Subject: Spare cutting head for our 750 mm bolt cutters

Hello,

Our hire and site customers wear out the jaws long before the handles, and then scrap the whole tool. We want to sell a replacement bolt cutter head, ready assembled and without handles, with edges that meet in the middle. We expect 20,000 a year.

It must cut 13 mm mild steel rod and bolts, and 9.5 mm rod of up to 40 HRC, which users push as deep into the jaws as it goes. We need at least 34 mm of usable edge, 57 to 62 HRC at the edge, and 20 mm between the tips when open. The jaws should open evenly, within 1 degree of each other. Users file their edges, so the head must still close with 0.3 mm gone from each. One ordinary spanner should take up side play.

The handles stay as they are. Their forks take flat tails 11 mm thick on 7/16 inch bolts. These bolts stand 62 mm apart with the handles shut and 24 mm apart fully open. Keep the load on each below 22 kN. The handles have their own adjuster for the edge gap, and stops both ways.

Bolts are often cut beside a wall, so on one side nothing may stand more than 20 mm from the plane of the cut. The head should be no longer than 180 mm and weigh no more than 1.25 kg. It works outdoors, in rain and grit, and gets an oily rag at best.

We want to pay 14 euros boxed. You have the usual hand-tool works and suppliers: machining, welding, casting, presswork, plating, painting, forging, heat treatment, and stockists for fasteners and bearings.

Regards,
Purchasing, hand tools

---

**What the rods ask of the head**

I take the cutting force as 0.9 × tensile strength × rod area.

- 13 mm mild steel: 0.9 × 420 MPa × 133 mm² ≈ 50 kN. I place it at mid-edge, 35 mm from the pivot line.
- 9.5 mm rod at 40 HRC: 0.9 × 1,250 MPa × 71 mm² ≈ 80 kN. It is cut deep in the jaws, 22 mm from the pivot line.

The moments are nearly equal, 1,750 and 1,760 N m. The hard rod loads the pivots most.

**One pivot or two**

| Layout | Result |
|---|---|
| Jaws crossed on one 14 mm pivot | Each jaw is halved to 5.5 mm at the joint, and the pivot has one shear plane: 99.3 kN / 152 mm² ≈ 655 MPa. Rejected. |
| Jaws edge to edge, each on its own pivot, between two straps | Full 11 mm jaws in one plane and two shear planes: about 327 MPa. Chosen. |

The pivots stand 50 mm apart. That leaves 15 mm of jaw between each bore and the timing seat on the centre line.

**How long a tail**

The handles move each tail bolt 19 mm, so a longer tail lowers the force but opens the jaws less.

| Tail lever | Load on each tail | Tip opening on the handles |
|---|---|---|
| 80 mm | 1,760 / 0.080 = 22 kN, at the fork limit | ample |
| 91 mm | 19.3 kN | 23.5 mm |
| 115 mm, the most that 180 mm of length allows when shut | 15.3 kN | 18.4 mm, too little |

I take 91 mm. The eyes are 22 mm across, so they stay 2 mm apart when the tail bolts are 24 mm apart. Off the handles, the eyes meet at 12.6° a jaw and stop the swing.

**Keeping two pivots in step**

With two pivots, one jaw could slide lengthwise past the other and skew the straps. Gear teeth between the jaws would cure that, but need form milling on every jaw. A loose hard roller, half in each jaw, needs only a drilled seat, which suits the price. As the jaws open, their seats carry it about 5.6 mm towards the tips. The straps cover it throughout.

The roller is 5.9 mm in a 6 mm seat, and 10.5 mm long between straps 11.1 mm apart, so it cannot be clamped.

**The jaw around its edge**

Both jaws are one part, the second turned over. Two 30° bevels make a 60° wedge with a 0.5 mm land. The edge runs to 54 mm from the pivot line, and the straps cover the first 16 mm, which leaves 38 mm. It continues about 2.5 mm under the straps, so a rod pushed against them still lies on the edge.

The lips of the seat stand 0.4 mm back, so that filed edges still meet first. A 3.5 mm deep hollow between edge and seat leads the tension past the seat. Behind the seat the heel is relieved by 15°, more than the swing.

The shank tapers towards the eye. At 25 mm below the pivot line it is about 33 mm deep, with I ≈ 31,500 mm⁴: 19.3 kN × 66 mm × 16.7 mm / I ≈ 680 MPa. Draft and rounded rims bring it to an estimated 800 MPa, against a yield of about 1,180 MPa at 42 HRC. Shallow pockets save some 50 g a head and leave less face to grind.

**Bolts and straps**

Each bolt takes 80 + 19.3 = 99.3 kN, half into each strap.

- **Strap:** 32 × 8 mm with 14 mm holes. The net section carries 49.7 kN / (18 × 8) = 345 MPa, against about 830 MPa yield. A 10 mm strap would add 70 g and put the bolt heads 20.05 mm from the plane of the cut, over the limit.
- **Bolt:** 13.9 mm shank. With the load spread evenly, the bending moment is 49.7 kN × 6.8 mm = 338 N m, 69% of the plastic moment. A 12 mm bolt with the same play would reach only 309 N m when fully plastic.

The low, domed heads go on the wall side and the nuts behind. A knurled neck beds into the front strap, so one spanner turns the nut. The shank ends 0.7 mm inside the rear strap, so the nut can close up tolerances and wear. Lock nuts hold the setting, nominally 0.1 mm of side play. The pitch is 1.25 mm, for fine setting.

**Making 20,000 heads**

Jaws, straps and bolts run at 40,000 each, which pays for dies. Sawing jaws from plate would leave the whole outline to machine.

| Piece | Material | Process | What it asks of the shape |
|---|---|---|---|
| Jaw, 2 | 50CrMo4 | Drop forge, quench and temper to 42 HRC, mill, induction harden the edge, grind, blacken | Parting at mid-thickness, 7° draft, 3 mm rims, 1 mm stock a face, metal round the seat for drilling, run-out for the bevel cutter |
| Strap, 2 | 42CrMo4 | Pierce and crop flat bar, drill and ream, quench and temper to 30 HRC, tumble, blacken | One thickness, the bar's own width |
| Pivot bolt, 2 | 42CrMo4, class 12.9 | Cold head, roll knurl and thread, harden, grind, blacken | Radius under the head, thread relief |
| Timing roller, 1 | 100Cr6 | Crop and square on a header, harden, grind centreless, blacken | Plain cylinder, chamfered ends |
| Washer, lock nut, 2 each | Steel | Bought: ISO 7089 M12, DIN 985 M12 × 1.25 | Standard thread |

Blackening adds almost nothing to the fits, and it holds oil.

**Building it**

1. Press both bolts into the front strap.
2. Lay it down, bolts up, and grease it.
3. Drop on the jaws, edges facing.
4. Slide in the roller.
5. Add the rear strap, washers and nuts.
6. Run the nuts down until side play is nearly gone and the jaws still swing.

**Check against the brief**

| Target | Verdict |
|---|---|
| 13 mm mild, 9.5 mm hard rod | To be tested; see below |
| Edge at least 34 mm | Met: 38 mm |
| Edge 57 to 62 HRC | To be tested: 42CrMo4 would stop at 56 HRC, 1 short. The jaws' 50CrMo4 reaches about 58 HRC, 58 − 57 = 1 above the least asked, but with more carbon it is less tough in the shank. The tempered edge's hardness and the shank's toughness need tests |
| Tips open 20 mm | Met: 23.5 mm on the handles |
| Jaws within 1° | Missed near full opening. Shut, roller play allows 0.1 / 25 rad ≈ 0.2°; open, the seats draw back and roller and pivot play together pass 1°. Closer fits can't cure it: with no play at all, the drawn-back seats still allow about 1.5°. The jaws need gear teeth in place of the roller, cut half a pitch apart on left and right jaw so that they mesh, which makes them two different parts, with backlash and pivot play together under 25 × tan 1° ≈ 0.44 mm |
| Closes with 0.3 mm filed off each edge | Missed. The lips, 0.4 mm back, stay clear, but with 0.3 mm off all along, the tips meet first and leave 2 × 0.3 × (1 − 16/54) ≈ 0.4 mm open at the straps. The 2.5 mm of edge under the straps needs filing too. Question to the buyer: may users file to a taper, 0.3 mm at the tips and 0.3 × 16 / 54 ≈ 0.1 mm at the straps? |
| Play taken up with one spanner | To be tested: hardening may shift the front strap's holes and weaken the knurl's grip. If it does, they must be reamed after tempering |
| Handle fit | Met: 11 mm tails, 11.5 mm holes, 62 mm apart shut, free to close to 24 mm |
| Tail load below 22 kN | Met with the rods placed as above: 19.3 kN. Missed for 13 mm rod cut at the tips: 50 × 54 / 91 ≈ 30 kN. A cure would take a tail of 50 × 54 / 22 ≈ 123 mm, too long. Question to the buyer: may a mark on the jaws keep 13 mm rod within 35 mm of the pivot line, where each tail takes 50 × 35 / 91 ≈ 19 kN? |
| 20 mm from the plane of the cut | Met: 5.55 + 8 + 4.5 = 18.05 mm |
| Length 180 mm | Met: 156 mm shut, 159 mm open |
| Mass 1.25 kg | Met as drawn: about 1.1 kg by volume, 1.0 kg nominal. The deeper jaws and thicker bolts called for below may together add 1.25 − 1.1 = 0.15 kg at most |
| Rain and grit | To be tested. Nothing seals the joints; they need grease and oil, but users give them an oily rag at best. If the first grease doesn't last in wet grit, the joints need seals |
| 14 euros | Not costed; quotes must settle it. One forging and one strap each used twice and bought nuts serve it; form milling the gear teeth, differently on left and right jaw, adds to it |

The hard cut is where I have spent the margin. The jaw's seat reaches an estimated 1,170 MPa, just under yield. The bolt's surface works out at 1,280 MPa in bending, over its yield of about 1,100 MPa, though the section as a whole holds. The shank must be thicker: 16 mm would bring it to 1,280 × (13.9 / 16)³ ≈ 840 MPa, with bores and head widened to suit. The loaded side of the jaw's bore will bed in. Hard rod cut at mid-edge would need 80 × 35 / 91 ≈ 31 kN on each tail. That is outside the rating and would bend the jaws for good. Should a jaw snap instead, it could injure the user: the jaws must be deeper at the shank and at the roots of the gear teeth, which take over the seat's tension, sized and tested not to break at that load, at some cost in weight. The model that follows has neither the deeper jaws, the gear teeth nor the thicker bolts yet, and its release waits for all three, for the jaws' tests and the others in the table, for the costing, and for the buyer's answers on filing and the mark.

design.py (build123d, millimetres) builds the pieces and their assembly, and ends with product, the parts list, where each made piece names the folder of its shop programs. Its other words: bodies: what moves as one, the first standing still; joins: how the copies of a body hold; joints: a tree, each at 0 in the pose drawn; holds_by: the pair that keeps a setting, or hand, or load; stops: copies that meet at the end of a range; loops: pins that close a linkage; order: each copy with the way it comes from, and how far; show: about six seconds of the product at work; stands: false if it is held, hung or bolted down; along: threaded on before the wire is fixed; part_of: the larger machine; yearly: how many are made in a year; spec: the ratings, loads, sizes and flows of such a product.

FILE: design.py
"""Replacement centre-cut head for 750 mm bolt cutters."""
import math

from build123d import *


# Jaw: the cutting edge lies on x = 0, the pivot on y = 0, mid-thickness on z = 0
JAW_T = 11
PIVOT_X = 25
PIVOT_D = 14
TIP_Y = 54
EYE_X, EYE_Y, EYE_R = 31, -91, 11
EYE_D = 11.5  # takes the handle's 7/16 inch tail bolt
NECK_ANGLE, NECK_R = 50, 8  # where the back leaves the eye
BACK = (44.8, -1)  # where the straight back runs into the nose
CHEEK_R, CHEEK_ANGLE = 45, 38
NOSE_Y = 56.5  # as forged, before the tip is cut flat
SHANK_ANGLE = 9  # inner side of the shank
LUG, CORNER_R = (-4, -1.5), 4  # as forged, with metal all round the roller seat to drill it in
LUG_ROOT_Y, LUG_ROOT_R = -11, 28  # the shank sweeps into the lug
DRAFT, RIM_R = 7, 3
FACE_STOCK, EDGE_STOCK = 1, 2  # forged on and machined off

POCKET_DEPTH = 1.5
POCKET_DRAFT, POCKET_FLOOR_R = 30, 1.5
NOSE_POCKET = [(13.5, 43), (13.5, 21.5), (35, 21.5)]
NOSE_POCKET_ARC, NOSE_POCKET_R = 85, 3
SHANK_POCKET = [(13.7, -17.5), (22.8, -76.3), (32.7, -76.3), (37.5, -17.5)]
SHANK_POCKET_R = 4.5

BEVEL_ANGLE, EDGE_LAND = 30, 0.5  # a 60 degree wedge
BEVEL_W = (JAW_T - EDGE_LAND) / 2 / math.tan(math.radians(BEVEL_ANGLE))
EDGE_END_Y = 13.5  # so far under the straps that a rod pushed against them still lies on the edge
RUNOUT_R = 9.5  # conical end of the bevel, as its cutter leaves it
SEAT_D = 6
THROAT_R, THROAT_DEPTH = 4.5, 3.5  # a hollow between edge and seat, which leads the tension past the seat
THROAT = (THROAT_DEPTH - THROAT_R, EDGE_END_Y - THROAT_R)
LIP_X = 0.4  # the seat's lips are set back, so that only the edges meet
HEEL_ANGLE, HEEL_L = 15, 5  # relief behind the seat, clear at full opening
HEEL = [Vector(LIP_X, -SEAT_D / 2) + Vector(0, -h).rotate(Axis.Z, HEEL_ANGLE) for h in (0, HEEL_L)]
SWING = 12.6  # each jaw, until the tail eyes meet

# Strap
STRAP_L, STRAP_W = 82, 32
STRAP_EDGE_R = 0.4
STRAP_T = 8  # bright drawn flat bar, EN 10278 h11: 0.09 under at most
HOLE_CHAMFER = 0.5  # clears the radius under the bolt head
SIDE_PLAY = 0.1  # set by the lock nuts, which also take up wear
STACK = 2 * STRAP_T + JAW_T + SIDE_PLAY

# Pivot bolt
HEAD_D, HEAD_EDGE_R = 17.5, 2
HEAD_H, HEAD_RIM_H, UNDER_HEAD_R = 4.5, 3, 0.4
RUN_PLAY = 0.1
KNURL_OVER = 0.02  # the neck before rolling; a straight knurl rises 0.15 from it and beds into the softer strap
JOURNAL_D, KNURL_D = PIVOT_D - RUN_PLAY, PIVOT_D + KNURL_OVER
TAKE_UP = 0.7  # the journal ends so far inside the rear strap, for tolerances and wear
KNURL_L, JOURNAL_L, BOLT_L = STRAP_T - 1, STACK - TAKE_UP, 44  # from under the head
THREAD_D, THREAD_PITCH, THREAD_L = 12, 1.25, 14  # ISO metric M12 x 1.25, fine to set the side play by
RELIEF_D, RELIEF_R = 10, 0.6  # DIN 76 thread relief, over which the nut runs on freely
POINT_L = 1  # chamfer at the tip

# Timing roller
ROLLER_D, ROLLER_L, ROLLER_CHAMFER = SEAT_D - RUN_PLAY, 10.5, 0.5

# ISO 7089 washer and DIN 985 lock nut, M12
WASHER_BORE, WASHER_D, WASHER_T = 13, 24, 2.5
NUT_AF, NUT_H, NUT_CHAMFER, COLLAR_D, COLLAR_H = 19, 8, 1.1, 18, 4

ON_FLOOR = (Align.CENTER, Align.CENTER, Align.MIN)


def jaw_forging():
    """The jaw as it leaves the dies: drafted from mid-thickness, with two pockets in each face."""
    eye = Vector(EYE_X, EYE_Y)
    neck, inner = (eye + Vector(EYE_R, 0).rotate(Axis.Z, a) for a in (NECK_ANGLE, 180 + SHANK_ANGLE))
    root = (inner.X - (LUG_ROOT_Y - inner.Y) * math.tan(math.radians(SHANK_ANGLE)), LUG_ROOT_Y)
    nose = (-EDGE_STOCK, NOSE_Y)
    floor = JAW_T / 2 - POCKET_DEPTH
    with BuildPart() as forging:
        with BuildSketch() as outline:
            with BuildLine():
                back = Line(neck, BACK)
                cheek = JernArc(BACK, back % 1, CHEEK_R, CHEEK_ANGLE)
                TangentArc(cheek @ 1, nose, tangent=cheek % 1)
                Polyline(nose, LUG, root, inner)
                ThreePointArc(inner, eye - (0, EYE_R), neck)
            make_face()
            for corner, radius in ((nose, CORNER_R), (LUG, CORNER_R), (root, LUG_ROOT_R), (neck, NECK_R)):
                fillet(outline.vertices().sort_by_distance(corner)[0], radius)
        extrude(amount=JAW_T / 2 + FACE_STOCK, dir=(0, 0, 1), taper=DRAFT)
        fillet(forging.edges().group_by(Axis.Z)[-1], RIM_R)
        with BuildSketch(Plane.XY.offset(floor)) as pockets:
            with BuildLine():
                Polyline(NOSE_POCKET)
                RadiusArc(NOSE_POCKET[0], NOSE_POCKET[-1], NOSE_POCKET_ARC)
            make_face()
            fillet(pockets.vertices(), NOSE_POCKET_R)
            Polygon(SHANK_POCKET, align=None)
            fillet(pockets.vertices().filter_by(lambda v: v.Y < 0), SHANK_POCKET_R)
            offset(amount=-POCKET_DEPTH * math.tan(math.radians(POCKET_DRAFT)))
        extrude(amount=POCKET_DEPTH + 2 * FACE_STOCK, dir=(0, 0, 1), taper=-POCKET_DRAFT, mode=Mode.SUBTRACT)
        fillet(forging.edges().filter_by_position(Axis.Z, floor - 0.01, floor + 0.01), POCKET_FLOOR_R)
        mirror(about=Plane.XY)
    return forging.part


def make_jaw():
    with BuildPart() as jaw:
        add(jaw_forging())
        split(bisect_by=Plane.XY.offset(JAW_T / 2), keep=Keep.BOTTOM)  # both faces are ground flat
        split(bisect_by=Plane.XY.offset(-JAW_T / 2), keep=Keep.TOP)
        split(bisect_by=Plane.ZX.offset(TIP_Y), keep=Keep.BOTTOM)  # flat tip
        with BuildSketch():  # edge, throat, heel, roller seat and the two holes
            Polygon((0, NOSE_Y), (-SEAT_D, NOSE_Y), (-SEAT_D, HEEL[1].Y), HEEL[1], HEEL[0],
                    (LIP_X, THROAT[1]), (0, EDGE_END_Y), align=None)
            with Locations(THROAT):
                Circle(THROAT_R)
            Circle(SEAT_D / 2)
            with Locations((PIVOT_X, 0)):
                Circle(PIVOT_D / 2)
            with Locations((EYE_X, EYE_Y)):
                Circle(EYE_D / 2)
        extrude(amount=JAW_T, both=True, mode=Mode.SUBTRACT)
        for side in (1, -1):  # a bevel from each face
            with BuildSketch(Plane.XY.offset(side * JAW_T / 2)):
                with Locations((BEVEL_W - RUNOUT_R, (EDGE_END_Y + NOSE_Y) / 2)):
                    SlotCenterToCenter(NOSE_Y - EDGE_END_Y, 2 * RUNOUT_R, rotation=90)
            extrude(amount=-side * (JAW_T / 2 - EDGE_LAND / 4), taper=90 - BEVEL_ANGLE, mode=Mode.SUBTRACT)
    return jaw.part


def make_strap():
    with BuildPart() as strap:
        with BuildSketch():
            Circle(STRAP_L / 2)
            Rectangle(STRAP_L, STRAP_W, mode=Mode.INTERSECT)
        extrude(amount=STRAP_T)
        fillet(strap.edges().filter_by(Axis.Z, reverse=True), STRAP_EDGE_R)
        with Locations((-PIVOT_X, 0, STRAP_T), (PIVOT_X, 0, STRAP_T)):
            CounterSinkHole(PIVOT_D / 2, PIVOT_D / 2 + HOLE_CHAMFER, counter_sink_angle=90)
    return strap.part


def bolt_head():
    """Half the section of the low domed head, as a face in XY."""
    with BuildSketch() as section:
        with BuildLine():
            Polyline((0, HEAD_H), (0, 0), (HEAD_D / 2, 0), (HEAD_D / 2, HEAD_RIM_H))
            TangentArc((0, HEAD_H), (HEAD_D / 2, HEAD_RIM_H), tangent=(1, 0))
        make_face()
        fillet(section.vertices().group_by(Axis.X)[-1].sort_by(Axis.Y)[-1], HEAD_EDGE_R)
    return section.sketch


def make_pivot_bolt():
    with BuildPart() as bolt:
        with BuildSketch(Plane.XZ) as section:
            add(bolt_head())
            Polygon((0, 0), (0, -BOLT_L), (THREAD_D / 2 - POINT_L, -BOLT_L), (THREAD_D / 2, POINT_L - BOLT_L),
                    (THREAD_D / 2, THREAD_L - BOLT_L), (RELIEF_D / 2, THREAD_L - BOLT_L),
                    (RELIEF_D / 2, -JOURNAL_L), (JOURNAL_D / 2, -JOURNAL_L), (JOURNAL_D / 2, -KNURL_L),
                    (KNURL_D / 2, -KNURL_L), (KNURL_D / 2, 0), align=None)  # the neck is knurled straight
            for corner, radius in (((KNURL_D / 2, 0), UNDER_HEAD_R), ((RELIEF_D / 2, -JOURNAL_L), RELIEF_R)):
                fillet(section.vertices().sort_by_distance(corner)[0], radius)
        revolve(axis=Axis.Z)
    return bolt.part


def make_timing_roller():
    with BuildPart() as roller:
        Cylinder(ROLLER_D / 2, ROLLER_L)
        chamfer(roller.edges().filter_by(GeomType.CIRCLE), ROLLER_CHAMFER)
    return roller.part


def make_washer():
    with BuildPart() as washer:
        Cylinder(WASHER_D / 2, WASHER_T, align=ON_FLOOR)
        Hole(WASHER_BORE / 2)
    return washer.part


def make_lock_nut():
    corners = NUT_AF / math.cos(math.radians(30))
    with BuildPart() as nut:
        Cylinder(corners / 2, NUT_H, align=ON_FLOOR)
        chamfer(nut.edges().filter_by(GeomType.CIRCLE), NUT_CHAMFER)
        with BuildSketch():
            RegularPolygon(NUT_AF / 2, 6, major_radius=False)
        extrude(amount=NUT_H, mode=Mode.INTERSECT)
        Cylinder(COLLAR_D / 2, NUT_H + COLLAR_H, align=ON_FLOOR)
        fillet(nut.edges().sort_by(Axis.Z)[-1], NUT_CHAMFER)
        Hole(THREAD_D / 2)
    return nut.part


# The head stands upright on its tail eyes, bolt heads to the front
PIVOT_Z = EYE_R - EYE_Y
STRAP_Y = (JAW_T + SIDE_PLAY) / 2
OUTER_Y = STRAP_Y + STRAP_T
FRONT, REAR = (90, 0, 0), (90, 180, 0)
SIDES = (-PIVOT_X, PIVOT_X)

if __name__ == "__main__":
    jaw, strap, bolt, washer, nut = make_jaw(), make_strap(), make_pivot_bolt(), make_washer(), make_lock_nut()
    assembly = Compound(children=[
        Location((0, 0, PIVOT_Z), REAR) * jaw,  # Jaw-1
        Location((0, 0, PIVOT_Z), FRONT) * jaw,  # Jaw-2
        Location((0, -STRAP_Y, PIVOT_Z), FRONT) * strap,  # Strap-1
        Location((0, STRAP_Y, PIVOT_Z), REAR) * strap,  # Strap-2
        Location((0, 0, PIVOT_Z), FRONT) * make_timing_roller(),  # Timing roller-1
        *[Location((x, -OUTER_Y, PIVOT_Z), FRONT) * bolt for x in SIDES],  # Pivot bolt
        *[Location((x, OUTER_Y, PIVOT_Z), REAR) * washer for x in SIDES],  # Washer
        *[Location((x, OUTER_Y + WASHER_T, PIVOT_Z), REAR) * nut for x in SIDES],  # Lock nut
    ])

ROLLER_TRAVEL = PIVOT_X * math.tan(math.radians(SWING))
CUTS = [(50000, (STRAP_W / 2 + TIP_Y) / 2),  # newtons and arm: 13 mm soft rod or 9.5 mm reinforcing rod, at mid-edge
        (80000, STRAP_W / 2 + 6)]  # 9.5 mm rod of 40 HRC, which hands cut only close to the straps
TAIL_NEWTONS = max(newtons * arm for newtons, arm in CUTS) / -EYE_Y
OPEN_NEWTONS = 9000  # on each tail, when 400 N spreads the handles against the stop
FROM_REAR = {"from": [0, 1, 0], "travel": BOLT_L}

product = {
    "name": "Bolt cutter head, 750 mm",
    "yearly": 20000,
    "part_of": "bolt cutter",
    "stands": False,
    "pieces": {  # the black finish is oiled, and the joints are greased
        "Jaw": {"folder": "jaw", "material": "alloy steel 50CrMo4", "finish": "blackened steel"},
        "Strap": {"folder": "strap", "material": "alloy steel 42CrMo4", "finish": "blackened steel"},
        "Pivot bolt": {"folder": "pivot_bolt", "material": "alloy steel 42CrMo4", "finish": "blackened steel"},
        "Timing roller": {"folder": "timing_roller", "material": "bearing steel 100Cr6", "finish": "blackened steel"},
        "Washer": {"bought": "ISO7089 M12", "finish": "blackened steel"},
        "Lock nut": {"bought": "nylon-insert lock nut DIN 985 M12x1.25", "material": "steel", "finish": "blackened steel",
                     "threads": [{"male": False, "d": THREAD_D, "pitch": THREAD_PITCH, "from": [0, 0, 0], "to": [0, 0, NUT_H]}]},
    },
    "bodies": {"straps": ["Strap-1", "Strap-2"], "left jaw": ["Jaw-1"], "right jaw": ["Jaw-2"], "roller": ["Timing roller-1"]},
    "joins": [["Pivot bolt-1", "Strap-1", "press"], ["Pivot bolt-2", "Strap-1", "press"]],  # by the knurled necks
    "joints": [
        # The hands move and hold the jaws through the handles and their toggle, which drive both tail eyes
        {"name": "open", "type": "hinge", "on": "straps", "moves": "left jaw", "at": [-PIVOT_X, 0, PIVOT_Z],
         "axis": [0, -1, 0], "range": [0, SWING], "holds_by": "hand"},
        {"name": "follow", "type": "hinge", "on": "straps", "moves": "right jaw", "at": [PIVOT_X, 0, PIVOT_Z],
         "axis": [0, 1, 0], "range": [0, SWING], "holds_by": "hand"},
        # The roller lies loose: the seats carry it along the centre line, and it is free to turn
        {"name": "timing", "type": "slide", "on": "straps", "moves": "roller", "at": [0, 0, PIVOT_Z],
         "axis": [0, 0, 1], "range": [0, ROLLER_TRAVEL]},
    ],
    # Each half-round seat draws back 0.6 from the roller at full opening, and so acts as a short slot
    "loops": [{"between": [body, "roller"], "type": "slot", "at": [0, 0, PIVOT_Z], "axis": [0, 1, 0], "along": [1, 0, 0]}
              for body in ("left jaw", "right jaw")],
    # Shut, the edges meet; open, the tail eyes. On the whole tool the handles stop both ways a little sooner
    "stops": [{"joint": "open", "at": at, "between": ["Jaw-1", "Jaw-2"]} for at in (0, SWING)],
    "order": [
        {"put": ["Strap-1"]},
        {"put": ["Pivot bolt-1", "Pivot bolt-2"], "from": [0, -1, 0], "travel": BOLT_L},
        {"put": ["Jaw-1"], **FROM_REAR},
        {"put": ["Jaw-2"], **FROM_REAR},
        {"put": ["Timing roller-1"], **FROM_REAR},
        {"put": ["Strap-2"], **FROM_REAR},
        {"put": ["Washer-1", "Washer-2"], **FROM_REAR},
        {"put": ["Lock nut-1", "Lock nut-2"], **FROM_REAR},
    ],
    "show": [{"move": {"open": angle}, "seconds": 1.5} for angle in (SWING, 0, SWING, 0)],
    "spec": {"size": [90, None, 156], "grams": 1000,
             "loads": [{"on": copy, "newtons": TAIL_NEWTONS, "way": [side, 0, 0], "at": [side * EYE_X, 0, EYE_R]}
                       for copy, side in (("Jaw-1", -1), ("Jaw-2", 1))]
             + [{"joint": "open", "newton_metres": OPEN_NEWTONS * -EYE_Y / 1000}]},
}
